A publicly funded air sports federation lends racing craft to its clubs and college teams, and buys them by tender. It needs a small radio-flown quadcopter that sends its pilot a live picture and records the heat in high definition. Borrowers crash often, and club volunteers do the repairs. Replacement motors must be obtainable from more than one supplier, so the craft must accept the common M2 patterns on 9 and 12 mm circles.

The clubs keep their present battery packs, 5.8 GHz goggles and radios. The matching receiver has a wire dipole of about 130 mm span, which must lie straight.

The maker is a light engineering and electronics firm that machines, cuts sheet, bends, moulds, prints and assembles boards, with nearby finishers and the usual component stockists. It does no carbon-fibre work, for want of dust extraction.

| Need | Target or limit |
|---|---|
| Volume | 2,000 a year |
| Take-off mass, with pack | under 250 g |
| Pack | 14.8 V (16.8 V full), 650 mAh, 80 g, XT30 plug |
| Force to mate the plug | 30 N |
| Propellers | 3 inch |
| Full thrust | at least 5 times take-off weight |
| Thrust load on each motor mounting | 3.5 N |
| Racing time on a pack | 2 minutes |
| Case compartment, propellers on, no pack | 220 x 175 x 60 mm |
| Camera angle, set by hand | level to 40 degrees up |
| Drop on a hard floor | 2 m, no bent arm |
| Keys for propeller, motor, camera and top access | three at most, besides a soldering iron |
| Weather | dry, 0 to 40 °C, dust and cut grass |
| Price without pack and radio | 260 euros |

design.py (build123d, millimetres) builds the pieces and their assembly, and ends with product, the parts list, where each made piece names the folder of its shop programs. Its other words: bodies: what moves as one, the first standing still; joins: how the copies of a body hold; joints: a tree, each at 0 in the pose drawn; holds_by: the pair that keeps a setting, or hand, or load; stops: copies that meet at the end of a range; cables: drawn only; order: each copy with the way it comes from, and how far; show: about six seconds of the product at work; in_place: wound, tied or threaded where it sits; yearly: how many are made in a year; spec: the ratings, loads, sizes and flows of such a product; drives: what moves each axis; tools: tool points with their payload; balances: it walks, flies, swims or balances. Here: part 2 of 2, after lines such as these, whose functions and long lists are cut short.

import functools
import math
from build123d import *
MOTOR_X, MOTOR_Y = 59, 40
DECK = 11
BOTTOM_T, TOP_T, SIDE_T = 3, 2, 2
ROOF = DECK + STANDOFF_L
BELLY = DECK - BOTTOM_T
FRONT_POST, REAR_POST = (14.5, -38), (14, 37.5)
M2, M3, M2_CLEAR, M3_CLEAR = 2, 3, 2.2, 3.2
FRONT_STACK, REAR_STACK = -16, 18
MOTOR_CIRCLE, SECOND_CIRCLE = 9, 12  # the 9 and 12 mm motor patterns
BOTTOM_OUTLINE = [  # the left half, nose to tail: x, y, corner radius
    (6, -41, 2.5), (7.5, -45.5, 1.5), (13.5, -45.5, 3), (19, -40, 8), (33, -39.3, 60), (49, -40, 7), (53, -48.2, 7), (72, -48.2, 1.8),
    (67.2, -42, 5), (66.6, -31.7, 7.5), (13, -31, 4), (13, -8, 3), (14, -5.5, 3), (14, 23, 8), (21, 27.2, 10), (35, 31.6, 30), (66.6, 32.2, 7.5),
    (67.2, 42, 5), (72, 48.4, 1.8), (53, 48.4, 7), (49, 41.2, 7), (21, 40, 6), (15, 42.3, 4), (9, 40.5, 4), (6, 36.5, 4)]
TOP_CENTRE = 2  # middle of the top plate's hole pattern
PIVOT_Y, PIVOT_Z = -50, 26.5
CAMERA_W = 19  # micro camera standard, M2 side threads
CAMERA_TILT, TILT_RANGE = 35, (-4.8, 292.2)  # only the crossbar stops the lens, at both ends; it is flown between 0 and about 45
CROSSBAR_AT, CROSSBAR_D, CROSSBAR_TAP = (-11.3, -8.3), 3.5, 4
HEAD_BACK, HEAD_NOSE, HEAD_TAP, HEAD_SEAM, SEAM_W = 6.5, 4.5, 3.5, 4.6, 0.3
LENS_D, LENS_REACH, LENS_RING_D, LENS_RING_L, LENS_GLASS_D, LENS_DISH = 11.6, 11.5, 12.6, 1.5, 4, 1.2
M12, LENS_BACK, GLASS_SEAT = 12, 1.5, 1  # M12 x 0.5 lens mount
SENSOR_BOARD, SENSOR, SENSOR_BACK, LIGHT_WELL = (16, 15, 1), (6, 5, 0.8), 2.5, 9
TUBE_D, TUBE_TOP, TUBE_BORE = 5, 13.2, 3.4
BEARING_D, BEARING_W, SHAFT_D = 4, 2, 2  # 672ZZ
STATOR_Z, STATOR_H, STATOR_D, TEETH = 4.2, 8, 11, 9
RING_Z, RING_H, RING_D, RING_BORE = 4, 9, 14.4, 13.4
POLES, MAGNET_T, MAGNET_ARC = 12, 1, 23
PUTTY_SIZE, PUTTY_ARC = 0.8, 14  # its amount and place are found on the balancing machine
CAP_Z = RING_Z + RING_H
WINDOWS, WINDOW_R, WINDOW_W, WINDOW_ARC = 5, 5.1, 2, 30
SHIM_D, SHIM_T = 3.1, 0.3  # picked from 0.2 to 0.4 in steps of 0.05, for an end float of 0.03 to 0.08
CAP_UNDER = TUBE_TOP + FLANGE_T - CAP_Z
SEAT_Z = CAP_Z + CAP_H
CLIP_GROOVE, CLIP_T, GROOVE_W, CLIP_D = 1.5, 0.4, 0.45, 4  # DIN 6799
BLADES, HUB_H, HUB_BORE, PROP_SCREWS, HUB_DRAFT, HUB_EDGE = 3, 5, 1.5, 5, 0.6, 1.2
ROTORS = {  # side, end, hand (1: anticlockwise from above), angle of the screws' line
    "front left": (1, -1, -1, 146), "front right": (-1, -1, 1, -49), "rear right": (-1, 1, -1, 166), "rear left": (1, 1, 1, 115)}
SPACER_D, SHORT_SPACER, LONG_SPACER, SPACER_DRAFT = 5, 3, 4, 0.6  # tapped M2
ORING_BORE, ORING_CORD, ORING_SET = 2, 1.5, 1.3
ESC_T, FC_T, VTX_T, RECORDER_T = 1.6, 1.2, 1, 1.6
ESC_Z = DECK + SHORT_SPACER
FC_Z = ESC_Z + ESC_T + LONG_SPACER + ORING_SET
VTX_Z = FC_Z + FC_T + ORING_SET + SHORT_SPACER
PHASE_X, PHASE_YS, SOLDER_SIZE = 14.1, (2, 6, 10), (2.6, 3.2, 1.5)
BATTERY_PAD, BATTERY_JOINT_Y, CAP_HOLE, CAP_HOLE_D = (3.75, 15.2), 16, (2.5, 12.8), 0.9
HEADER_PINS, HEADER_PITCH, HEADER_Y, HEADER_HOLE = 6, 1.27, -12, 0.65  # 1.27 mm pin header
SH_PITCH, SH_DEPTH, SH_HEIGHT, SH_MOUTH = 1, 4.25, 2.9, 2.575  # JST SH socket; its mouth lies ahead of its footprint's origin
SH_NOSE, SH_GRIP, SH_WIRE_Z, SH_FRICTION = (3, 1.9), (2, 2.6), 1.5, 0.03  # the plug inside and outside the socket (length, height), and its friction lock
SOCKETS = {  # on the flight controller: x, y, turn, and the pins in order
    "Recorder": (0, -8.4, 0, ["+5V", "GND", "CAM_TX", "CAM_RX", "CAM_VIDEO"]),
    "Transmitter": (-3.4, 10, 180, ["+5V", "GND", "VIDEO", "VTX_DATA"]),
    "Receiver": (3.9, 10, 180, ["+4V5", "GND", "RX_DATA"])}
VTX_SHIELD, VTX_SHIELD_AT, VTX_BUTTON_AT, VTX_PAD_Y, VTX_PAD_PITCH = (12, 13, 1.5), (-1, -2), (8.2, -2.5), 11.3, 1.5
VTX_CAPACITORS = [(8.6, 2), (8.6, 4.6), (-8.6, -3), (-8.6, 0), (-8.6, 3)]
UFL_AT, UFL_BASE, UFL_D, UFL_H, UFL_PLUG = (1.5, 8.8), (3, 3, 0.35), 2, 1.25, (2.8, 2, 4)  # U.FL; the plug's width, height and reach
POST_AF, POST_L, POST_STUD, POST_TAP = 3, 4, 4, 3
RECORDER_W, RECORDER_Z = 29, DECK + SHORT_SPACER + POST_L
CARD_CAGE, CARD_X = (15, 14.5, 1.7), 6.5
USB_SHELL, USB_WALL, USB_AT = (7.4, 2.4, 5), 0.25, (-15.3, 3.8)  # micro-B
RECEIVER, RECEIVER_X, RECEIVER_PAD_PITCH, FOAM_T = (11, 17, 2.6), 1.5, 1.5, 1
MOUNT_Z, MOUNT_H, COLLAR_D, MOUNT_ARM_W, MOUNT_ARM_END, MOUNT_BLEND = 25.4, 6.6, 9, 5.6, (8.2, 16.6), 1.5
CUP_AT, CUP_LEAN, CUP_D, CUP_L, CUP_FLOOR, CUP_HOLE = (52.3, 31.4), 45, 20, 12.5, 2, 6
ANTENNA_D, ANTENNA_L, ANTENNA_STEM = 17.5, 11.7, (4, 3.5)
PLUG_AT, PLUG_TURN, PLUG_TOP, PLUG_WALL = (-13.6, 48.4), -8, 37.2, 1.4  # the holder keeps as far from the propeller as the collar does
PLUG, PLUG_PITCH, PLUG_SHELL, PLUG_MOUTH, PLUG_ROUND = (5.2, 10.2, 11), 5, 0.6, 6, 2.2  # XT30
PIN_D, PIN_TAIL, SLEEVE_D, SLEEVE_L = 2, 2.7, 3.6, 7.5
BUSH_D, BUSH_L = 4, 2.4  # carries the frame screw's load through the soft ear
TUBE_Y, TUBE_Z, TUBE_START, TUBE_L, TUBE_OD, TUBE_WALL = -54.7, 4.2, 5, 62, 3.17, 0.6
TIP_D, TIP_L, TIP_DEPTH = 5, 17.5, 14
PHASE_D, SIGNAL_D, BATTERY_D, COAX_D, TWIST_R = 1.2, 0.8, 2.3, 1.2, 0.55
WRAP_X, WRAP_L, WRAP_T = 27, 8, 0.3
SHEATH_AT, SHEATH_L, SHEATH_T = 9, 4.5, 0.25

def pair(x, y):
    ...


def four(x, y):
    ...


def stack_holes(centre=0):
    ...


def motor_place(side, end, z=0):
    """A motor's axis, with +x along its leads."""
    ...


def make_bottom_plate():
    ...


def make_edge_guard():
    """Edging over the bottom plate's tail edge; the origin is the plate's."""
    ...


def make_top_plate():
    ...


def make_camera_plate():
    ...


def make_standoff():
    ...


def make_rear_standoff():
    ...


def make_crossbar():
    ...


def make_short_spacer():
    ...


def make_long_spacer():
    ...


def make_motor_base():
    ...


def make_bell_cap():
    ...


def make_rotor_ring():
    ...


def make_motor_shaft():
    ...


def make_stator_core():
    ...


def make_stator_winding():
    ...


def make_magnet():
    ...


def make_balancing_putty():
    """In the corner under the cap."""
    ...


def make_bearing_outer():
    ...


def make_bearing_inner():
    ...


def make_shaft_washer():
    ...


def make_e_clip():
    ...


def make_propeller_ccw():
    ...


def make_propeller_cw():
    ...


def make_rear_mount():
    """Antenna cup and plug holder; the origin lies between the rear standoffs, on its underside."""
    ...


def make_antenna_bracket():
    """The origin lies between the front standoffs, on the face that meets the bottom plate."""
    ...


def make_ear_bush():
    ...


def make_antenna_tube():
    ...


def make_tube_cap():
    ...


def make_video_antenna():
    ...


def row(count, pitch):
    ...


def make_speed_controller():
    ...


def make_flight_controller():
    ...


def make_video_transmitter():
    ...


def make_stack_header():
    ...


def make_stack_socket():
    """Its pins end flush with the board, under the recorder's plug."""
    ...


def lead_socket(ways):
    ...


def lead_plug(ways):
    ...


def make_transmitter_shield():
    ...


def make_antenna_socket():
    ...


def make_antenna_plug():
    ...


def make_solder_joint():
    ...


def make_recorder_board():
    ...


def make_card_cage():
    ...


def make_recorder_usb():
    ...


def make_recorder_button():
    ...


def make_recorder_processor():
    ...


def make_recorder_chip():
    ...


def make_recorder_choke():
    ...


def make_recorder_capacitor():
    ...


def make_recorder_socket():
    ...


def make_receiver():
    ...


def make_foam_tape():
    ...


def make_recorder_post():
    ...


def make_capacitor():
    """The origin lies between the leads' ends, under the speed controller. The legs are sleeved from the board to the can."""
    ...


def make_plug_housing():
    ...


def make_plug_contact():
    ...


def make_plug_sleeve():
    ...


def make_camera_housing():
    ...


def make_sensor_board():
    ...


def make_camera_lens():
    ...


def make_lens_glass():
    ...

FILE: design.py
# ================================================================ Small bought parts
def button_screw(thread, length):
    head, high, key = {M2: (3.5, 1.3, 1.3), M3: (5.7, 1.65, 2)}[thread]
    with BuildPart() as screw:
        with BuildSketch(Plane.XZ):
            with BuildLine():
                Polyline((0.65 * key, high), (0, high), (0, -length), (0.38 * thread, -length), (thread / 2, 0.12 * thread - length), (thread / 2, 0), (head / 2, 0), (head / 2, 0.25))
                RadiusArc((head / 2, 0.25), (0.65 * key, high), -0.55 * head)
            make_face()
        revolve(axis=Axis.Z)
        with BuildSketch(Plane.XY.offset(high)):
            RegularPolygon(key / 2, 6, major_radius=False)
        extrude(amount=-0.65 * high, mode=Mode.SUBTRACT)
    return screw.part


def make_frame_screw():
    return button_screw(M3, 8)


def make_bracket_screw():
    return button_screw(M3, 10)


def make_motor_screw():
    return button_screw(M2, 5)


def make_crossbar_screw():
    return button_screw(M2, 5)


def make_propeller_screw():
    return button_screw(M2, 7)


def make_recorder_screw():
    return button_screw(M2, 8)


def make_stack_screw():
    return button_screw(M2, 22)


def make_camera_screw():
    return button_screw(M2, 5)


def make_stack_nut():
    with BuildPart() as nut:
        with BuildSketch():
            RegularPolygon(2, 6, major_radius=False)
        extrude(amount=1.6)
        Hole(M2 / 2)
    return nut.part


def make_damping_ring():
    with BuildPart() as ring:
        Torus((ORING_BORE + ORING_CORD) / 2, ORING_CORD / 2)
    return ring.part


def arm_edges(end, x):
    """The two edges of a front (-1) or rear (1) arm at x, in rising y."""
    crossing = [(a, b) for a, b in zip(BOTTOM_OUTLINE, BOTTOM_OUTLINE[1:]) if min(a[0], b[0]) <= x < max(a[0], b[0]) and a[1] * end > 0]
    return sorted(a[1] + (b[1] - a[1]) * (x - a[0]) / (b[0] - a[0]) for a, b in crossing)


def arm_middle(end, x):
    return sum(arm_edges(end, x)) / 2


def lead_wrap(end, side):
    """Tape round an arm and its three leads; the origin lies on the deck, on the arm's middle."""
    with BuildPart() as wrap:
        for grow, mode in ((WRAP_T, Mode.ADD), (0, Mode.SUBTRACT)):
            for x in (-WRAP_L / 2, WRAP_L / 2):
                y0, y1 = (y - arm_middle(end, WRAP_X) for y in arm_edges(end, WRAP_X + x))
                mid, half, top = (y0 + y1) / 2, 1.5 * PHASE_D + 0.2, PHASE_D + 0.2 + grow
                with BuildSketch(Plane.YZ.offset(side * x)):
                    Polygon((y0 - grow, -BOTTOM_T - grow), (y1 + grow, -BOTTOM_T - grow), (y1 + grow, grow), (mid + half, top), (mid - half, top), (y0 - grow, grow), align=None)
            loft(ruled=True, mode=mode)
    return wrap.part


def make_lead_sheath():
    with BuildPart() as sheath:
        with BuildSketch(Plane.YZ), Locations((0, PHASE_D / 2 + 0.1 + SHEATH_T)):
            SlotCenterToCenter(2 * PHASE_D, PHASE_D + 0.2 + 2 * SHEATH_T)
            SlotCenterToCenter(2 * PHASE_D, PHASE_D + 0.2, mode=Mode.SUBTRACT)
        extrude(amount=SHEATH_L)
    return sheath.part


# ================================================================ Places
MOTORS = [motor_place(side, end, DECK) for side, end, *_ in ROTORS.values()]
BELLS = [Location((side * MOTOR_X, end * MOTOR_Y, DECK), (0, 0, angle)) for side, end, _, angle in ROTORS.values()]
HANDS = [hand for _, _, hand, _ in ROTORS.values()]
FLIP = Rot(180, 0, 0)
POSTS = pair(*FRONT_POST) + pair(*REAR_POST)
FRONT_HOLES, REAR_HOLES = stack_holes(FRONT_STACK), stack_holes(REAR_STACK)
CAMERA = Location((0, PIVOT_Y, PIVOT_Z), (-CAMERA_TILT, 0, 0))
CROSSBAR_Y, CROSSBAR_Z = PIVOT_Y + CROSSBAR_AT[0], PIVOT_Z + CROSSBAR_AT[1]
CAGE_X = CAMERA_W / 2 + SIDE_T
CUP = Location((0, *CUP_AT), (-CUP_LEAN, 0, 0))
PLUG_PLACE = Location((*PLUG_AT, PLUG_TOP - PLUG[2]), (0, 0, PLUG_TURN))
CONTACTS = [PLUG_PLACE * Pos(0, way * PLUG_PITCH / 2) for way in (-1, 1)]
RECORDER_TOP = Pos(0, FRONT_STACK, RECORDER_Z + RECORDER_T)
RECORDER_UNDER = Pos(0, FRONT_STACK, RECORDER_Z)
RECEIVER_Z = RECORDER_Z + RECORDER_T + CARD_CAGE[2] + FOAM_T
ESC_TOP, FC_TOP, VTX_TOP = ESC_Z + ESC_T, FC_Z + FC_T, VTX_Z + VTX_T
SOCKET_PLACES = {name: Location((x, REAR_STACK + y, FC_TOP), (0, 0, turn)) for name, (x, y, turn, _) in SOCKETS.items()}
WAYS = {name: len(pins) for name, (*_, pins) in SOCKETS.items()}
ON_VTX = Pos(0, REAR_STACK, VTX_TOP)
RECORDER_CHIPS = [(-7.5, -3.5), (-3.8, 9.5)]
RECORDER_CAPACITORS = [(-12.6, 5.5), (-12.6, 2), (-9.5, 3.5), (-12.6, -4.5), (-6.5, 2)]


def sideways(side, x, y, z):
    """A place whose z points outward along x."""
    return Location((side * x, y, z), (0, 90 * side, 0))


if __name__ == "__main__":
    camera_plate, standoff, rear_standoff, short_spacer, long_spacer = make_camera_plate(), make_standoff(), make_rear_standoff(), make_short_spacer(), make_long_spacer()
    base, cap, ring, shaft, core, winding, magnet = make_motor_base(), make_bell_cap(), make_rotor_ring(), make_motor_shaft(), make_stator_core(), make_stator_winding(), make_magnet()
    outer, inner, shim, clip, putty, sheath = make_bearing_outer(), make_bearing_inner(), make_shaft_washer(), make_e_clip(), make_balancing_putty(), make_lead_sheath()
    ccw, cw, tube, tip, bush = make_propeller_ccw(), make_propeller_cw(), make_antenna_tube(), make_tube_cap(), make_ear_bush()
    frame_screw, bracket_screw, motor_screw, propeller_screw = make_frame_screw(), make_bracket_screw(), make_motor_screw(), make_propeller_screw()
    recorder_screw, stack_screw, camera_screw, crossbar_screw = make_recorder_screw(), make_stack_screw(), make_camera_screw(), make_crossbar_screw()
    nut, damper, post, solder, contact, sleeve = make_stack_nut(), make_damping_ring(), make_recorder_post(), make_solder_joint(), make_plug_contact(), make_plug_sleeve()
    button, chip, ceramic = make_recorder_button(), make_recorder_chip(), make_recorder_capacitor()
    assembly = Compound(children=[
        Pos(0, 0, BELLY) * make_bottom_plate(),  # Bottom plate-1
        Pos(0, 0, BELLY) * make_edge_guard(),  # Edge guard-1
        Pos(0, 0, ROOF) * make_top_plate(),  # Top plate-1
        *[Pos(x, PIVOT_Y, PIVOT_Z) * Plane.YZ.location * camera_plate for x in (CAMERA_W / 2, -CAGE_X)],  # Camera plate
        *[Pos(x, y, DECK) * standoff for x, y in pair(*FRONT_POST)],  # Standoff
        *[Pos(x, y, DECK) * rear_standoff for x, y in pair(*REAR_POST)],  # Rear standoff
        sideways(1, -CAMERA_W / 2, CROSSBAR_Y, CROSSBAR_Z) * make_crossbar(),  # Crossbar-1
        *[Pos(x, y, ROOF + TOP_T) * frame_screw for x, y in POSTS],  # Frame screw
        *[Pos(x, y, BELLY) * FLIP * frame_screw for x, y in pair(*REAR_POST)],  # Frame screw
        *[Pos(x, y, BELLY - BUSH_L) * bush for x, y in pair(*FRONT_POST)],  # Ear bush
        *[Pos(x, y, BELLY - BUSH_L) * FLIP * bracket_screw for x, y in pair(*FRONT_POST)],  # Bracket screw
        *[place * base for place in MOTORS],  # Motor base
        *[place * Pos(0, 0, STATOR_Z) * core for place in MOTORS],  # Stator core
        *[place * Pos(0, 0, STATOR_Z) * winding for place in MOTORS],  # Stator winding
        *[place * Pos(0, 0, z) * outer for place in MOTORS for z in (0, TUBE_TOP - BEARING_W)],  # Bearing outer ring
        *[place * Pos(0, 0, z) * inner for place in BELLS for z in (0, TUBE_TOP - BEARING_W)],  # Bearing inner ring
        *[place * Pos(0, 0, -SHIM_T) * shim for place in BELLS],  # Shaft washer
        *[place * Pos(0, 0, -SHIM_T - CLIP_T) * clip for place in BELLS],  # E-clip
        *[place * shaft for place in BELLS],  # Motor shaft
        *[place * Pos(0, 0, CAP_Z) * cap for place in BELLS],  # Bell cap
        *[place * Pos(0, 0, RING_Z) * ring for place in BELLS],  # Rotor ring
        *[place * Location((0, 0, STATOR_Z), (0, 0, 360 * k / POLES - MAGNET_ARC / 2)) * magnet for place in BELLS for k in range(POLES)],  # Magnet
        *[place * Location((0, 0, CAP_Z + CAP_UNDER), (0, 0, 90 + 180 / WINDOWS - PUTTY_ARC / 2)) * putty for place in BELLS],  # Balancing putty
        *[place * Rot(0, 0, 45 + 90 * k) * Pos(MOTOR_CIRCLE / 2, 0, -BOTTOM_T) * FLIP * motor_screw for place in MOTORS for k in range(4)],  # Motor screw
        *[place * Pos(0, 0, SEAT_Z) * ccw for place, hand in zip(BELLS, HANDS) if hand > 0],  # Propeller CCW
        *[place * Pos(0, 0, SEAT_Z) * cw for place, hand in zip(BELLS, HANDS) if hand < 0],  # Propeller CW
        *[place * Pos(x, y, SEAT_Z + HUB_H) * propeller_screw for place in BELLS for x, y in pair(PROP_SCREWS / 2, 0)],  # Propeller screw
        *[place * Pos(SHEATH_AT, 0) * sheath for place in MOTORS],  # Lead sheath
        Pos(WRAP_X, arm_middle(-1, WRAP_X), DECK) * lead_wrap(-1, 1),  # Front left wrap-1
        Pos(-WRAP_X, arm_middle(-1, WRAP_X), DECK) * lead_wrap(-1, -1),  # Front right wrap-1
        Pos(-WRAP_X, arm_middle(1, WRAP_X), DECK) * lead_wrap(1, -1),  # Rear right wrap-1
        Pos(WRAP_X, arm_middle(1, WRAP_X), DECK) * lead_wrap(1, 1),  # Rear left wrap-1
        *[Pos(x, y, BELLY) * FLIP * stack_screw for x, y in REAR_HOLES],  # Stack screw
        *[Pos(x, y, BELLY) * FLIP * recorder_screw for x, y in FRONT_HOLES],  # Recorder screw
        *[Pos(x, y, DECK) * short_spacer for x, y in REAR_HOLES + FRONT_HOLES],  # Short spacer
        *[Pos(x, y, FC_TOP + ORING_SET) * short_spacer for x, y in REAR_HOLES],  # Short spacer
        *[Pos(x, y, ESC_TOP) * long_spacer for x, y in REAR_HOLES],  # Long spacer
        *[Pos(x, y, z) * damper for z in (FC_Z - ORING_SET / 2, FC_TOP + ORING_SET / 2) for x, y in REAR_HOLES],  # Damping ring
        *[Pos(x, y, z) * nut for holes, z in ((REAR_HOLES, VTX_TOP), (FRONT_HOLES, RECORDER_Z + RECORDER_T)) for x, y in holes],  # Stack nut
        Pos(0, REAR_STACK, ESC_Z) * make_speed_controller(),  # Speed controller-1
        Pos(0, REAR_STACK, FC_Z) * make_flight_controller(),  # Flight controller-1
        Pos(0, REAR_STACK, VTX_Z) * make_video_transmitter(),  # Video transmitter-1
        ON_VTX * Pos(*VTX_SHIELD_AT) * make_transmitter_shield(),  # Transmitter shield-1
        ON_VTX * Pos(*VTX_BUTTON_AT) * FLIP * button,  # Transmitter button-1
        *[ON_VTX * Pos(x, y) * ceramic for x, y in VTX_CAPACITORS],  # Transmitter capacitor
        ON_VTX * Pos(*UFL_AT) * make_antenna_socket(),  # Antenna socket-1
        ON_VTX * Pos(*UFL_AT) * make_antenna_plug(),  # Antenna plug-1
        SOCKET_PLACES["Recorder"] * lead_socket(WAYS["Recorder"]),  # Recorder lead socket-1
        SOCKET_PLACES["Recorder"] * lead_plug(WAYS["Recorder"]),  # Recorder lead plug-1
        SOCKET_PLACES["Transmitter"] * lead_socket(WAYS["Transmitter"]),  # Transmitter lead socket-1
        SOCKET_PLACES["Transmitter"] * lead_plug(WAYS["Transmitter"]),  # Transmitter lead plug-1
        SOCKET_PLACES["Receiver"] * lead_socket(WAYS["Receiver"]),  # Receiver lead socket-1
        SOCKET_PLACES["Receiver"] * lead_plug(WAYS["Receiver"]),  # Receiver lead plug-1
        Pos(0, REAR_STACK + HEADER_Y, ESC_TOP) * make_stack_header(),  # Stack header-1
        Pos(0, REAR_STACK + HEADER_Y, FC_Z) * make_stack_socket(),  # Stack socket-1
        *[Pos(x, REAR_STACK + y, ESC_TOP) * solder for pad in PHASE_YS for x, y in four(PHASE_X, pad)],  # Solder joint
        *[Pos(x, REAR_STACK + y, ESC_TOP) * solder for x, y in pair(BATTERY_PAD[0], BATTERY_JOINT_Y)],  # Solder joint
        Pos(0, REAR_STACK + CAP_HOLE[1], ESC_Z) * make_capacitor(),  # Capacitor-1
        *[Pos(x, y, DECK + SHORT_SPACER) * post for x, y in FRONT_HOLES],  # Recorder post
        RECORDER_UNDER * make_recorder_board(),  # Recorder board-1
        RECORDER_TOP * Pos(CARD_X, 0) * make_card_cage(),  # Card cage-1
        RECORDER_UNDER * FLIP * make_recorder_processor(),  # Recorder processor-1
        RECORDER_UNDER * Pos(*USB_AT) * make_recorder_usb(),  # Recorder USB port-1
        *[RECORDER_UNDER * Pos(RECORDER_W / 2 - 1.4, y) * button for y in (-6, 6)],  # Recorder button
        *[RECORDER_TOP * Pos(x, y) * chip for x, y in RECORDER_CHIPS],  # Recorder chip
        *[RECORDER_TOP * Pos(x, y) * ceramic for x, y in RECORDER_CAPACITORS],  # Recorder capacitor
        RECORDER_TOP * Pos(-3.5, 4.5) * make_recorder_choke(),  # Recorder choke-1
        RECORDER_TOP * Pos(0, -11) * make_recorder_socket(),  # Recorder socket-1
        Pos(RECEIVER_X + 1.5, FRONT_STACK, RECEIVER_Z - FOAM_T) * make_foam_tape(),  # Foam tape-1
        Pos(RECEIVER_X, FRONT_STACK, RECEIVER_Z) * make_receiver(),  # Receiver-1
        CAMERA * make_camera_housing(),  # Camera housing-1
        CAMERA * Rot(90, 0, 0) * Pos(0, 0, -SENSOR_BACK) * make_sensor_board(),  # Sensor board-1
        CAMERA * Rot(90, 0, 0) * make_camera_lens(),  # Camera lens-1
        CAMERA * Rot(90, 0, 0) * Pos(0, 0, LENS_REACH - LENS_DISH) * make_lens_glass(),  # Lens glass-1
        *[sideways(side, CAGE_X, PIVOT_Y, PIVOT_Z) * camera_screw for side in (1, -1)],  # Camera screw
        *[sideways(side, CAGE_X, CROSSBAR_Y, CROSSBAR_Z) * crossbar_screw for side in (1, -1)],  # Crossbar screw
        Pos(0, REAR_POST[1], MOUNT_Z) * make_rear_mount(),  # Rear mount-1
        CUP * Pos(0, 0, CUP_FLOOR) * make_video_antenna(),  # Video antenna-1
        PLUG_PLACE * make_plug_housing(),  # Battery plug-1
        *[place * contact for place in CONTACTS],  # Plug contact
        *[place * sleeve for place in CONTACTS],  # Plug sleeve
        Pos(0, FRONT_POST[1], BELLY) * make_antenna_bracket(),  # Antenna bracket-1
        *[sideways(side, TUBE_START, TUBE_Y, TUBE_Z) * tube for side in (1, -1)],  # Antenna tube
        *[sideways(side, TUBE_START + TUBE_L - TIP_DEPTH, TUBE_Y, TUBE_Z) * tip for side in (1, -1)],  # Tube cap
    ])


# ================================================================ Wiring
INSULATION = {"black": "#1d1e21", "red": "#dc2a26", "white": "#ececec", "yellow": "#e3c02c", "green": "#12a38c", "blue": "#9aa6e0"}


def lead(diameter, colour, points, last="frame"):
    """A lead through points, running through each toward the next."""
    p = [Vector(*q) for q in points]
    legs = [b - a for a, b in zip(p, p[1:])]
    ways = [legs[0], *(a.normalized() * b.length + b.normalized() * a.length for a, b in zip(legs, legs[1:])), legs[-1]]
    bodies = ["frame"] * (len(p) - 1) + [last]
    return {"d": diameter, "finish": f"{INSULATION[colour]} plastic", "through": [[body, [round(v, 2) for v in q], [round(v, 3) for v in way.normalized()]] for body, q, way in zip(bodies, p, ways)]}


def at(place, x, y, z):
    return tuple((place * Pos(x, y, z)).position)


def phase_lead(side, end, k):
    """From the winding along the arm to its pad, which it reaches from inside the spacer. k counts the leads outward from the craft's middle."""
    motor, apart, lying = motor_place(1, end, DECK), (k - 1) * PHASE_D, DECK + PHASE_D / 2 + 0.1
    across = -end * apart
    run = [at(motor, 3.6, across, 2.9), at(motor, 5.8, across, 2.3), *(at(motor, SHEATH_AT + x, across, PHASE_D / 2 + 0.1 + SHEATH_T) for x in (0.3, 1.8, SHEATH_L))]
    run += [(x, arm_middle(end, x) + end * apart, lying) for x in (WRAP_X + WRAP_L / 2 + 3, WRAP_X + WRAP_L / 2, WRAP_X - WRAP_L / 2)]
    high = ESC_TOP + 1.7 + (2 - k) * PHASE_D
    if end > 0:
        run += [(18, 33.1 + apart, lying + (2 - k) * 0.3), (13.5, 33.4, lying + 1 + (2 - k) * PHASE_D), (9.4, 33, high - 1.4), (6.7, 31, high - 0.1)]
    else:
        run += [(18, -33.2 - apart, lying + (2 - k) * 0.2), (14.5, -32.7 - apart, lying + 0.5), (10.5, -31.4 - apart, lying + 0.9), (5.6 - apart, -27, lying + 1.6),
                (5.2 - apart, -20, lying + 2), (5.2 - apart, -4, lying + 2), (5.6 - apart / 2, 0.6, high - 3.4), (5.8, 4.2, high - 0.6)]
    tail = [[(5.8, 10.2, high), (7, 7.2, high), (10, 6, high - 0.1), (13, 7.2, high - 1.3), (PHASE_X, PHASE_YS[2] - 0.6, ESC_TOP + 1.4)],
            [(5.8, 10.2, high), (7, 7.2, high), (10, 6, high - 0.6), (PHASE_X - 0.9, PHASE_YS[1], ESC_TOP + 1)],
            [(5.8, 10.2, high), (5.9, 6.4, high), (7.2, 3.3, high), (10.2, 2.1, high + 0.2), (PHASE_X - 0.9, PHASE_YS[0], ESC_TOP + 1.2)]][k]
    run += [(x, REAR_STACK + end * y, z) for x, y, z in tail]
    return lead(PHASE_D, "black", [(side * x, y, z) for x, y, z in run])


def from_plug(name, k):
    """The straight start of a lead, out of the back of its plug."""
    return [at(SOCKET_PLACES[name], row(WAYS[name], SH_PITCH)[k], -SH_MOUTH - SH_GRIP[0] - out, SH_WIRE_Z) for out in (0, 1.2)]


def transmitter_lead(k, colour):
    start, radius = from_plug("Transmitter", k), 3.3 * SIGNAL_D
    (x, y, z), pad_x = start[-1], SOCKETS["Transmitter"][0] - row(WAYS["Transmitter"], VTX_PAD_PITCH)[k]
    loop = [(x + (pad_x - x) * n / 4, y + 0.8 + radius * math.sin(n * math.pi / 4), z + radius * (1 - math.cos(n * math.pi / 4))) for n in range(1, 5)]
    return lead(SIGNAL_D, colour, [*start, *loop, *((pad_x, REAR_STACK + VTX_PAD_Y + out, VTX_TOP + SIGNAL_D / 2) for out in (1.6, 0))])


def receiver_lead(k, colour):
    """One strand of the twisted lead that runs over the transmitter."""
    run = from_plug("Receiver", k)
    x = run[0][0]
    run += [(x, 36.8, 25.4), (x + 0.5, 36, 29.4)]
    for n, (y, z) in enumerate([(31, 31.5), (26, 31.7), (22, 31.7), (18, 31.7), (14, 31.7), (10, 31.6), (6, 31), (2.5, 29.5), (-0.5, 27.3)]):
        turn = math.radians(120 * k - 75 * n)
        run.append((4.5 + TWIST_R * math.cos(turn), y, z + TWIST_R * math.sin(turn)))
    x, z = RECEIVER_X + RECEIVER_PAD_PITCH * k, RECEIVER_Z + RECEIVER[2] / 2
    return lead(SIGNAL_D, colour, run + [(x, -4.5, z + 0.6), (x, FRONT_STACK + RECEIVER[1] / 2, z)])


def dipole_arm(side):
    x, z = side * 0.5, RECEIVER_Z + RECEIVER[2] / 2
    return lead(0.8, "black", [(x, FRONT_STACK - RECEIVER[1] / 2, z), (x, -29, z), (x, -34, 19), (x, -39, 14), (x, -44, 10), (x, -48, 5.5), (x, -51.7, TUBE_Z),
                               (side * 1.4, TUBE_Y + 0.9, TUBE_Z), (side * 3.6, TUBE_Y, TUBE_Z), (side * 8, TUBE_Y, TUBE_Z), (side * (TUBE_START + TUBE_L - 3), TUBE_Y, TUBE_Z)])


def battery_lead(k, colour, run):
    x, y, z = (2 * k - 1) * BATTERY_PAD[0], REAR_STACK + BATTERY_JOINT_Y, ESC_TOP + BATTERY_D / 2
    return lead(BATTERY_D, colour, [at(CONTACTS[k], 0, 0, -PIN_TAIL), at(CONTACTS[k], 0, 0, -SLEEVE_L - 0.5), *run, (x, y + 3.5, z - 0.1), (x, y, z)])


ON_RECORDER = RECORDER_Z + RECORDER_T + SIGNAL_D / 2
# Rails:
#   battery, 14.8 V (16.8 full), 46 A in bursts: XT30 plug > 18 AWG pair > speed controller, with the capacitor across it
#   battery, 0.6 A: speed controller > six-way pin header (supply, ground, four DShot lines) > flight controller
#   5 V, 2 A: the flight controller's step-down converter > five-way plug to recorder and camera (0.65 A), four-way plug to the transmitter (0.4 A)
#   4.5 V, 0.25 A: one diode from the 5 V rail and one from USB > three-way plug to the receiver (0.1 A), and the 3.3 V regulator; USB feeds nothing else
#   3.3 V: a regulator on each board, for its own controllers and the gyro
# Each motor: three half bridges on the speed controller, 11.4 A peak, three leads; position from back-EMF against its own star point, braking by the bridges.
# Video: head > camera lead > recorder > overlay on the flight controller > transmitter > coaxial lead > antenna.
# Stop: there is no button. The radio disarms through the receiver's lead, loss of signal cuts the motors, and the plug isolates.
# Like all such craft it has no fuse; the flight controller measures the pack's voltage and warns on the overlay.
CABLES = [
    *[phase_lead(side, end, k) for side, end, *_ in ROTORS.values() for k in range(3)],
    battery_lead(0, "red", [(-13.7, 46.6, 13), (-10.8, 47.2, 9.8), (-6.8, 45.6, 10.8), (-4.4, 41.3, 14.6)]),
    battery_lead(1, "black", [(-13, 52, 13), (-9.6, 53, 9), (-3.3, 50.5, 8.6), (2, 45.6, 11), (3.6, 41, 15)]),
    *[transmitter_lead(k, colour) for k, colour in enumerate(("red", "black", "yellow", "white"))],
    *[receiver_lead(k, colour) for k, colour in enumerate(("red", "black", "white"))],
    lead(SIGNAL_D, "red", [*from_plug("Recorder", 0), (-4, 1.6, 24.8), (-6.2, -0.8, 24.9), (-7, -2.4, 22.4), (-7, -2.6, ON_RECORDER)]),
    lead(SIGNAL_D, "black", [*from_plug("Recorder", 1), (-2.6, 1.2, 24.3), (-4.6, -1, 24.2), (-5.4, -2.4, 22.2), (-5.4, -2.6, ON_RECORDER)]),
    lead(SIGNAL_D, "green", [*from_plug("Recorder", 2), (-1.2, 0.8, 25.2), (-4.6, -2.5, 27.2), (-8, -8, 27.8), (-9.4, -17, 27.4), (-8, -25, 24.8), (-6, -28.5, 22), (-6, -29, ON_RECORDER)]),
    lead(SIGNAL_D, "blue", [*from_plug("Recorder", 3), (3.4, 1.2, 24.4), (8, 0.4, 26), (11.2, -1.2, 26), (12.8, -2.8, 23.4), (13, -2.8, ON_RECORDER)]),
    lead(SIGNAL_D, "yellow", [*from_plug("Recorder", 4), (4.8, 2.2, 23.4), (8.8, 1.8, 22.4), (11, -0.2, 21), (11.4, -2.8, ON_RECORDER)]),
    lead(COAX_D, "black", [*(at(ON_VTX, UFL_AT[0], UFL_AT[1] + UFL_PLUG[2] + out, UFL_PLUG[1] - UFL_BASE[2]) for out in (0, 4)), (0.6, 43.5, 29.3), (0, 47.3, 28.2),
                           at(CUP, 0, 0, -ANTENNA_STEM[1]), at(CUP, 0, 0, CUP_FLOOR - ANTENNA_STEM[1])]),
    lead(1.5, "black", [(-2.5, -28.5, ON_RECORDER + 0.4), (-3.8, -31, 20.8), (-6.4, -33.5, 24.2), (-5, -34.5, 28.8), (0, -35, 31), (5, -35, 28.8), (6.6, -35.6, 24.2),
                        (5.5, -38.5, 20.6), at(CAMERA, 4, HEAD_BACK + 2.6, 0), at(CAMERA, 3.5, HEAD_BACK, 0)], last="camera"),
    dipole_arm(1), dipole_arm(-1),
]


# ================================================================ Product
def copies(name, first, last=None):
    return [f"{name}-{k}" for k in range(first, (last or first) + 1)]


def of_motor(name, n, each=1):
    return copies(name, (n - 1) * each + 1, n * each)


def put(names, way=(0, 0, 1), travel=30, **more):
    return {"put": names, "from": list(way), "travel": travel, **more}


def thread(male, start, end, size=M2):
    return {"male": male, "d": size, "pitch": {M2: 0.4, M3: 0.5, M12: 0.5}[size], "from": list(start), "to": list(end)}


def m2_screw(length, grams, patch=" with locking patch"):
    return {"bought": f"button head socket screw M2 x {length}{patch}", "material": "steel", "finish": "blackened steel", "grams": grams, "threads": [thread(True, (0, 0, 0), (0, 0, -length))]}


def made(folder, material, finish, **more):
    return {"folder": folder, "material": material, "finish": finish, **more}


def bought(name, material, finish, grams, **more):
    return {"bought": name, "material": material, "finish": finish, "grams": grams, **more}


def motor_steps(n):
    upper, lower = [f"Bearing outer ring-{2 * n}", f"Bearing inner ring-{2 * n}"], [f"Bearing outer ring-{2 * n - 1}", f"Bearing inner ring-{2 * n - 1}"]
    clip_way = tuple(round(v, 4) for v in -BELLS[n - 1].x_axis.direction)
    return [{"group": f"bell {n}", "steps": [{"put": [f"Bell cap-{n}"]}, put([f"Motor shaft-{n}"], BELOW), put([f"Rotor ring-{n}"], BELOW), put(of_motor("Magnet", n, POLES), BELOW),
                                             {"put": [f"Balancing putty-{n}"], "in_place": "poured"}]},  # each bell is spun and balanced to 0.02 g mm
            {"group": f"motor {n}", "steps": [{"put": [f"Motor base-{n}"]}, put(lower, BELOW), put(upper), put([f"Stator core-{n}", f"Stator winding-{n}"]),
                                              put([f"@bell {n}"]), put([f"Shaft washer-{n}"], BELOW), put([f"E-clip-{n}"], clip_way, 12)]},
            put([f"@motor {n}"]), put(of_motor("Motor screw", n, 4), BELOW)]


BELOW, LEFT, RIGHT, AHEAD, AFT = (0, 0, -1), (1, 0, 0), (-1, 0, 0), (0, -1, 0), (0, 1, 0)
CUP_WAY = (0, round(math.sin(math.radians(CUP_LEAN)), 4), round(math.cos(math.radians(CUP_LEAN)), 4))

CARBON, RED_ALLOY, RED_NYLON, RED_SOFT = "#34373c plastic", "#c8182d anodised", "#cc2028 plastic", "#ee2a3a plastic"
STATOR_UNIT, BEARING_UNIT = "wound stator 1108, 9 slots, 5000 KV, 11.4 A peak", "ball bearing 672ZZ, 2 x 4 x 2"
HEAD_UNIT, RECORDER_UNIT, PLUG_UNIT = "split HD camera head 19 x 19, M12 lens", "split camera recorder 29 x 29, 1080p60, 5 V 0.65 A", "XT30U male plug with sleeves"
VTX_UNIT = "video transmitter 20 x 20, 5.8 GHz, 25 to 200 mW, 5 V 0.4 A, U.FL"
VTX_PARTS = ["Video transmitter-1", "Transmitter shield-1", "Transmitter button-1", "Antenna socket-1", *copies("Transmitter capacitor", 1, len(VTX_CAPACITORS))]
PROPELLERS = ["Propeller CW-1", "Propeller CCW-1", "Propeller CW-2", "Propeller CCW-2"]
WRAPS = [f"{name.capitalize()} wrap" for name in ROTORS]
RECORDER_PARTS = ["Recorder board-1", "Card cage-1", "Recorder processor-1", "Recorder choke-1", "Recorder socket-1", "Recorder USB port-1", *copies("Recorder button", 1, 2),
                  *copies("Recorder chip", 1, len(RECORDER_CHIPS)), *copies("Recorder capacitor", 1, len(RECORDER_CAPACITORS))]
HEAD_PARTS = ["Camera housing-1", "Sensor board-1", "Camera lens-1", "Lens glass-1"]
LEAD_SOCKETS = [f"{name} lead socket-1" for name in SOCKETS]
EACH_MOTOR = range(1, len(ROTORS) + 1)

product = {
    "name": "3-inch FPV racing quadcopter",
    "yearly": 2000,
    "balances": True,
    "pieces": {
        "Bottom plate": made("bottom_plate", "aluminium 7075-T6", "#34373c anodised"),
        "Top plate": made("top_plate", "phenolic laminate", CARBON),
        "Camera plate": made("camera_plate", "phenolic laminate", CARBON),
        "Standoff": made("standoff", "aluminium 6061-T6", "black anodised"),
        "Rear standoff": made("rear_standoff", "aluminium 6061-T6", "black anodised"),
        "Crossbar": made("crossbar", "aluminium 6061-T6", "black anodised"),
        "Short spacer": made("short_spacer", "PA6", RED_NYLON),
        "Long spacer": made("long_spacer", "PA6", RED_NYLON),
        "Motor base": made("motor_base", "aluminium 7075-T6", RED_ALLOY),
        "Bell cap": made("bell_cap", "aluminium 7075-T6", RED_ALLOY),
        "Rotor ring": made("rotor_ring", "mild steel S235", "black paint"),
        "Motor shaft": made("motor_shaft", "stainless steel 420", "stainless steel"),
        "Propeller CCW": made("propeller_ccw", "PA6", "#ff6a3c plastic"),
        "Propeller CW": made("propeller_cw", "PA6", "#ff6a3c plastic"),
        "Rear mount": made("rear_mount", "TPU", RED_SOFT),
        "Antenna bracket": made("antenna_bracket", "TPU", RED_SOFT),
        "Antenna tube": made("antenna_tube", "PA6", "black plastic"),
        "Tube cap": made("tube_cap", "TPE", "#ff4a24 plastic"),
        "Speed controller": made("speed_controller", "FR4", "#1b4f96 plastic"),
        "Flight controller": made("flight_controller", "FR4", "#1b4f96 plastic"),
        "Video transmitter": bought(VTX_UNIT, "FR4", "#1b4f96 plastic", 1.7),
        "Transmitter shield": bought(VTX_UNIT, "nickel silver", "steel", 0.5),
        "Transmitter button": bought(VTX_UNIT, "plastic", "white plastic", 0.05),
        "Transmitter capacitor": bought(VTX_UNIT, "ceramic", "#cdbf9f plastic", 0.02),
        "Antenna socket": bought(VTX_UNIT, "brass", "gold", 0.02),
        "Antenna plug": bought("U.FL plug for 1.13 mm coaxial lead", "brass", "gold", 0.05),
        **{f"{name} lead socket": bought(f"JST SH socket SM0{ways}B-SRSS-TB, side entry", "PA6", "#efe9d8 plastic", 0.02 * ways) for name, ways in WAYS.items()},
        **{f"{name} lead plug": bought(f"JST SH plug SHR-0{ways}V-S with crimped contacts", "PA6", "white plastic", 0.01 * ways) for name, ways in WAYS.items()},
        "Stator core": bought(STATOR_UNIT, "silicon steel", "#4d9a58 paint", 2.5),
        "Stator winding": bought(STATOR_UNIT, "copper", "copper", 1.3),
        "Magnet": bought("neodymium arc magnet N52SH, 8 x 2.7 x 1", "neodymium", "nickel", 0.15),
        "Balancing putty": bought("balancing putty, two-part epoxy resin", "resin", "#3f7fd0 plastic", 0.002),
        "Bearing outer ring": bought(BEARING_UNIT, "bearing steel", "steel", 0.06),
        "Bearing inner ring": bought(BEARING_UNIT, "bearing steel", "steel", 0.04),
        "Shaft washer": bought("brass shim washer 2 x 3.1 x 0.3, from a set of 0.2 to 0.4", "brass", "brass", 0.01),
        "E-clip": {"bought": "DIN6799 1.5"},
        # Frame, bracket and recorder screws and the stack nuts are fitted with medium threadlocker.
        "Frame screw": {"bought": "ISO7380 M3x8", "finish": "steel"},
        "Bracket screw": {"bought": "ISO7380 M3x10", "finish": "steel"},
        "Ear bush": bought("spacer bush 4 x 3.2 x 2.4", "brass", "nickel", 0.09),
        "Camera screw": m2_screw(5, 0.16),
        "Stack nut": {"bought": "ISO4032 M2", "finish": "blackened steel"},
        "Damping ring": {"bought": "ORING 2x1.5", "finish": "#ee2b22 plastic"},
        "Motor screw": m2_screw(5, 0.16),
        "Crossbar screw": m2_screw(5, 0.16),
        "Propeller screw": m2_screw(7, 0.2),
        "Recorder screw": m2_screw(8, 0.22, ""),
        "Stack screw": m2_screw(22, 0.49, ""),  # the lowest spacer clamps it to the plate, the next holds the speed controller, the third sets the rings' squeeze
        "Recorder post": bought("male-female hexagon standoff M2 x 4 + 4, 3 across flats", "brass", "brass", 0.27,
                                threads=[thread(False, (0, 0, 0), (0, 0, POST_TAP)), thread(True, (0, 0, POST_L), (0, 0, POST_L + POST_STUD))]),
        "Recorder board": bought(RECORDER_UNIT, "FR4", "#1b4f96 plastic", 4),
        "Card cage": bought(RECORDER_UNIT, "stainless steel", "steel", 1),
        "Recorder processor": bought(RECORDER_UNIT, "epoxy", "black plastic", 0.5),
        "Recorder choke": bought(RECORDER_UNIT, "ferrite", "dark grey plastic", 0.1),
        "Recorder socket": bought(RECORDER_UNIT, "plastic", "black plastic", 0.1),
        "Recorder USB port": bought(RECORDER_UNIT, "stainless steel", "steel", 0.2),
        "Recorder button": bought(RECORDER_UNIT, "plastic", "white plastic", 0.05),
        "Recorder chip": bought(RECORDER_UNIT, "epoxy", "black plastic", 0.05),
        "Recorder capacitor": bought(RECORDER_UNIT, "ceramic", "#cdbf9f plastic", 0.02),
        "Camera housing": bought(HEAD_UNIT, "ABS", "#ff9a14 plastic", 2.5, threads=[thread(False, (0, -HEAD_NOSE, 0), (0, -LENS_BACK, 0), M12),
                                 *(thread(False, (x, 0, 0), (x - math.copysign(HEAD_TAP, x), 0, 0)) for x, _ in pair(CAMERA_W / 2, 0))]),
        "Sensor board": bought(HEAD_UNIT, "FR4", "#1b4f96 plastic", 0.8),
        "Camera lens": bought(HEAD_UNIT, "aluminium and glass", "black anodised", 2.2, threads=[thread(True, (0, 0, HEAD_NOSE), (0, 0, LENS_BACK), M12)]),
        "Lens glass": bought(HEAD_UNIT, "glass", "#39406b plastic", 0.05),
        "Receiver": bought("long-range radio receiver, sleeved, 5 V 0.1 A", "FR4", "#2b2d33 plastic", 1),
        "Foam tape": bought("double-sided foam tape, 1 mm", "foam", "grey foam", 0.03),
        "Video antenna": bought("5.8 GHz circular-polarised antenna, 17.5 mm cap, U.FL lead", "PC", "#e0222f plastic", 2.2),
        "Capacitor": bought("electrolytic capacitor 1000 uF 25 V, 12.5 x 20, low ESR, sleeved legs", "aluminium", "#2c3a63 plastic", 3.5),
        "Battery plug": bought(PLUG_UNIT, "PA6", "#ffd23c plastic", 0.45),
        "Plug contact": bought(PLUG_UNIT, "brass", "gold", 0.3),
        "Plug sleeve": bought(PLUG_UNIT, "rubber", "black rubber", 0.05),
        "Stack header": bought("pin header 1x6, 1.27 mm pitch, straight", "PA6", "black plastic", 0.06),
        "Stack socket": bought("pin socket 1x6, 1.27 mm pitch, straight", "PA6", "black plastic", 0.12),
        "Solder joint": bought("solder SAC305", "tin", "tin", 0.06),
        "Lead sheath": bought("heat-shrink sleeve 3 mm", "rubber", "black rubber", 0.02),
        "Edge guard": bought("nylon edging for 3 mm sheet, cut to fit", "PA6", "black plastic", 0.16),
        **{name: bought("cloth tape, 8 mm wide", "fabric", "#3a3d44 fabric", 0.07) for name in WRAPS},
    },
    "bodies": {
        "frame": [],
        **{f"{name} rotor": [f"Bell cap-{n}", f"Rotor ring-{n}", f"Motor shaft-{n}", f"E-clip-{n}", PROPELLERS[n - 1], *of_motor("Magnet", n, POLES), *of_motor("Propeller screw", n, 2),
                             *of_motor("Bearing inner ring", n, 2), f"Shaft washer-{n}", f"Balancing putty-{n}"] for n, name in zip(EACH_MOTOR, ROTORS)},
        "camera": [*HEAD_PARTS, *copies("Camera screw", 1, 2)],
    },
    "joins": [
        *[[f"Stator core-{n}", f"Motor base-{n}", "glue"] for n in EACH_MOTOR],
        *[[ring, f"Motor base-{n}", "press"] for n in EACH_MOTOR for ring in of_motor("Bearing outer ring", n, 2)],
        *[[f"Motor shaft-{n}", f"Bell cap-{n}", "press"] for n in EACH_MOTOR],
        *[[f"Rotor ring-{n}", f"Bell cap-{n}", "glue"] for n in EACH_MOTOR],  # a push fit, bonded with retaining compound
        *[[magnet, f"Rotor ring-{n}", "glue"] for n in EACH_MOTOR for magnet in of_motor("Magnet", n, POLES)],
        *[[f"Balancing putty-{n}", f"Bell cap-{n}", "glue"] for n in EACH_MOTOR],
        *[[f"{name}-1", "Bottom plate-1", "glue"] for name in WRAPS],
        ["Edge guard-1", "Bottom plate-1", "glue"],
        *[[joint, "Speed controller-1", "solder"] for joint in [*copies("Solder joint", 1, 14), "Capacitor-1", "Stack header-1"]],
        *[[socket, "Flight controller-1", "solder"] for socket in ["Stack socket-1", *LEAD_SOCKETS]],
        *[[f"{name} lead plug-1", f"{name} lead socket-1", "press"] for name in SOCKETS], ["Antenna plug-1", "Antenna socket-1", "press"],
        ["Lens glass-1", "Camera lens-1", "glue"], ["Sensor board-1", "Camera housing-1", "glue"],
        ["Foam tape-1", "Card cage-1", "glue"], ["Receiver-1", "Foam tape-1", "glue"],
        *[[part, "Rear mount-1", "press"] for part in ("Rear standoff-1", "Rear standoff-2", "Video antenna-1")], ["Battery plug-1", "Rear mount-1", "snap"],
        *[[bush, "Antenna bracket-1", "press"] for bush in copies("Ear bush", 1, 2)],
        *[[f"Antenna tube-{n}", other, "press"] for n in (1, 2) for other in ("Antenna bracket-1", f"Tube cap-{n}")],
    ],
    "joints": [
        *[{"name": name, "type": "hinge", "on": "frame", "moves": f"{name} rotor", "at": [side * MOTOR_X, end * MOTOR_Y, DECK + TUBE_TOP / 2], "axis": [0, 0, 1]} for name, (side, end, *_) in ROTORS.items()],
        {"name": "camera tilt", "type": "hinge", "on": "frame", "moves": "camera", "at": [0, PIVOT_Y, PIVOT_Z], "axis": [-1, 0, 0],
         "range": [angle - CAMERA_TILT for angle in TILT_RANGE], "holds_by": ["Camera housing-1", "Camera plate-1"]},
    ],
    "stops": [{"joint": "camera tilt", "at": angle - CAMERA_TILT, "between": ["Camera lens-1", "Crossbar-1"]} for angle in TILT_RANGE],
    # 5000 rpm/V gives 1.9 mN m for each ampere over the idle 0.9. At full throttle on 14.8 V a propeller settles at 42,800 rpm, takes 18 mN m (10.4 A) and lifts 3.2 N.
    # A full pack sags to 15.3 V under the four: 43,900 rpm, 19 mN m (10.9 A) and 3.4 N, under the stators' 11.4 A peak. Hovering takes 4 mN m.
    "drives": [{"joint": name, "by": [f"Stator core-{n}", f"Rotor ring-{n}"], "rated": 0.018, "peak": 0.02, "speed": 42800 * 6, "brake": False} for n, name in zip(EACH_MOTOR, ROTORS)],
    "tools": [{"on": "Top plate-1", "at": [0, TOP_CENTRE, ROOF + TOP_T], "payload_kg": 0.08}],  # the flight battery, which the pilot straps on through the two slots
    "cables": CABLES,
    "order": [
        {"put": ["Bottom plate-1"]},
        *[step for n in EACH_MOTOR for step in motor_steps(n)],
        {"put": copies("Lead sheath", 1, 4), "in_place": "threaded"},
        {"put": [f"{name}-1" for name in WRAPS], "in_place": "wound"},
        put(["Edge guard-1"], AFT),
        put(copies("Standoff", 1, 2) + copies("Rear standoff", 1, 2)),
        {"group": "foot", "steps": [{"put": ["Antenna bracket-1"]}, put(copies("Ear bush", 1, 2))]}, put(["@foot"], BELOW), put(copies("Bracket screw", 1, 2) + copies("Frame screw", 5, 6), BELOW),
        put(copies("Short spacer", 1, 8)), put(copies("Stack screw", 1, 4) + copies("Recorder screw", 1, 4), BELOW),
        # The battery plug's leads are soldered on the bench, before the capacitor; the plug hangs on them until the mount is on.
        {"group": "speed controller", "steps": [{"put": ["Speed controller-1"]}, put(copies("Solder joint", 13, 14)), put(["Capacitor-1", "Stack header-1"])]}, put(["@speed controller"]),
        put(copies("Solder joint", 1, 12)),
        put(copies("Long spacer", 1, 4)), put(copies("Damping ring", 1, 4)),
        {"group": "flight controller", "steps": [{"put": ["Flight controller-1"]}, put(LEAD_SOCKETS), put(["Stack socket-1"], BELOW)]}, put(["@flight controller"]),
        put(copies("Recorder post", 1, 4)), put(RECORDER_PARTS), put(copies("Stack nut", 5, 8)), put(["Recorder lead plug-1"], AHEAD, 5), put(["Foam tape-1"]), put(["Receiver-1"]),
        put(copies("Damping ring", 5, 8)), put(copies("Short spacer", 9, 12)), put(VTX_PARTS), put(copies("Stack nut", 1, 4)),
        put(["Transmitter lead plug-1", "Receiver lead plug-1"], AFT, 5),
        {"group": "camera cage", "steps": [{"put": HEAD_PARTS}, put(["Camera plate-1"], LEFT), put(["Crossbar-1"], RIGHT), put(["Camera screw-1", "Crossbar screw-1"], LEFT),
                                           put(["Camera plate-2"], RIGHT), put(["Camera screw-2", "Crossbar screw-2"], RIGHT)]},
        put(["@camera cage"], travel=40),
        {"group": "tail", "steps": [{"put": ["Rear mount-1"]}, put(["Video antenna-1"], CUP_WAY)]}, put(["@tail"]), put(["Antenna plug-1"]),
        put(["Top plate-1"]), put(copies("Frame screw", 1, 4)), put(["Battery plug-1", *copies("Plug contact", 1, 2), *copies("Plug sleeve", 1, 2)], BELOW),
        put(["Antenna tube-1"], LEFT, 70), put(["Antenna tube-2"], RIGHT, 70), put(["Tube cap-1"], LEFT), put(["Tube cap-2"], RIGHT),
        put(PROPELLERS), put(copies("Propeller screw", 1, 8)),
    ],
    "show": [
        {"move": {"camera tilt": -25}, "seconds": 0.8},
        {"move": {"camera tilt": 5}, "seconds": 0.8},
        {"move": {name: 720 * hand for name, (_, _, hand, _) in ROTORS.items()}, "seconds": 1.5},
        {"move": {name: 3960 * hand for name, (_, _, hand, _) in ROTORS.items()}, "seconds": 3, "steady": True},
    ],
    "spec": {"grams": 148, "volts": 14.8,
             "loads": [{"on": "Motor base-1", "newtons": 3.5, "way": [0, 0, 1]}, {"on": "Battery plug-1", "newtons": 30, "way": [0, 0, -1]}]},  # full thrust; plugging in
}
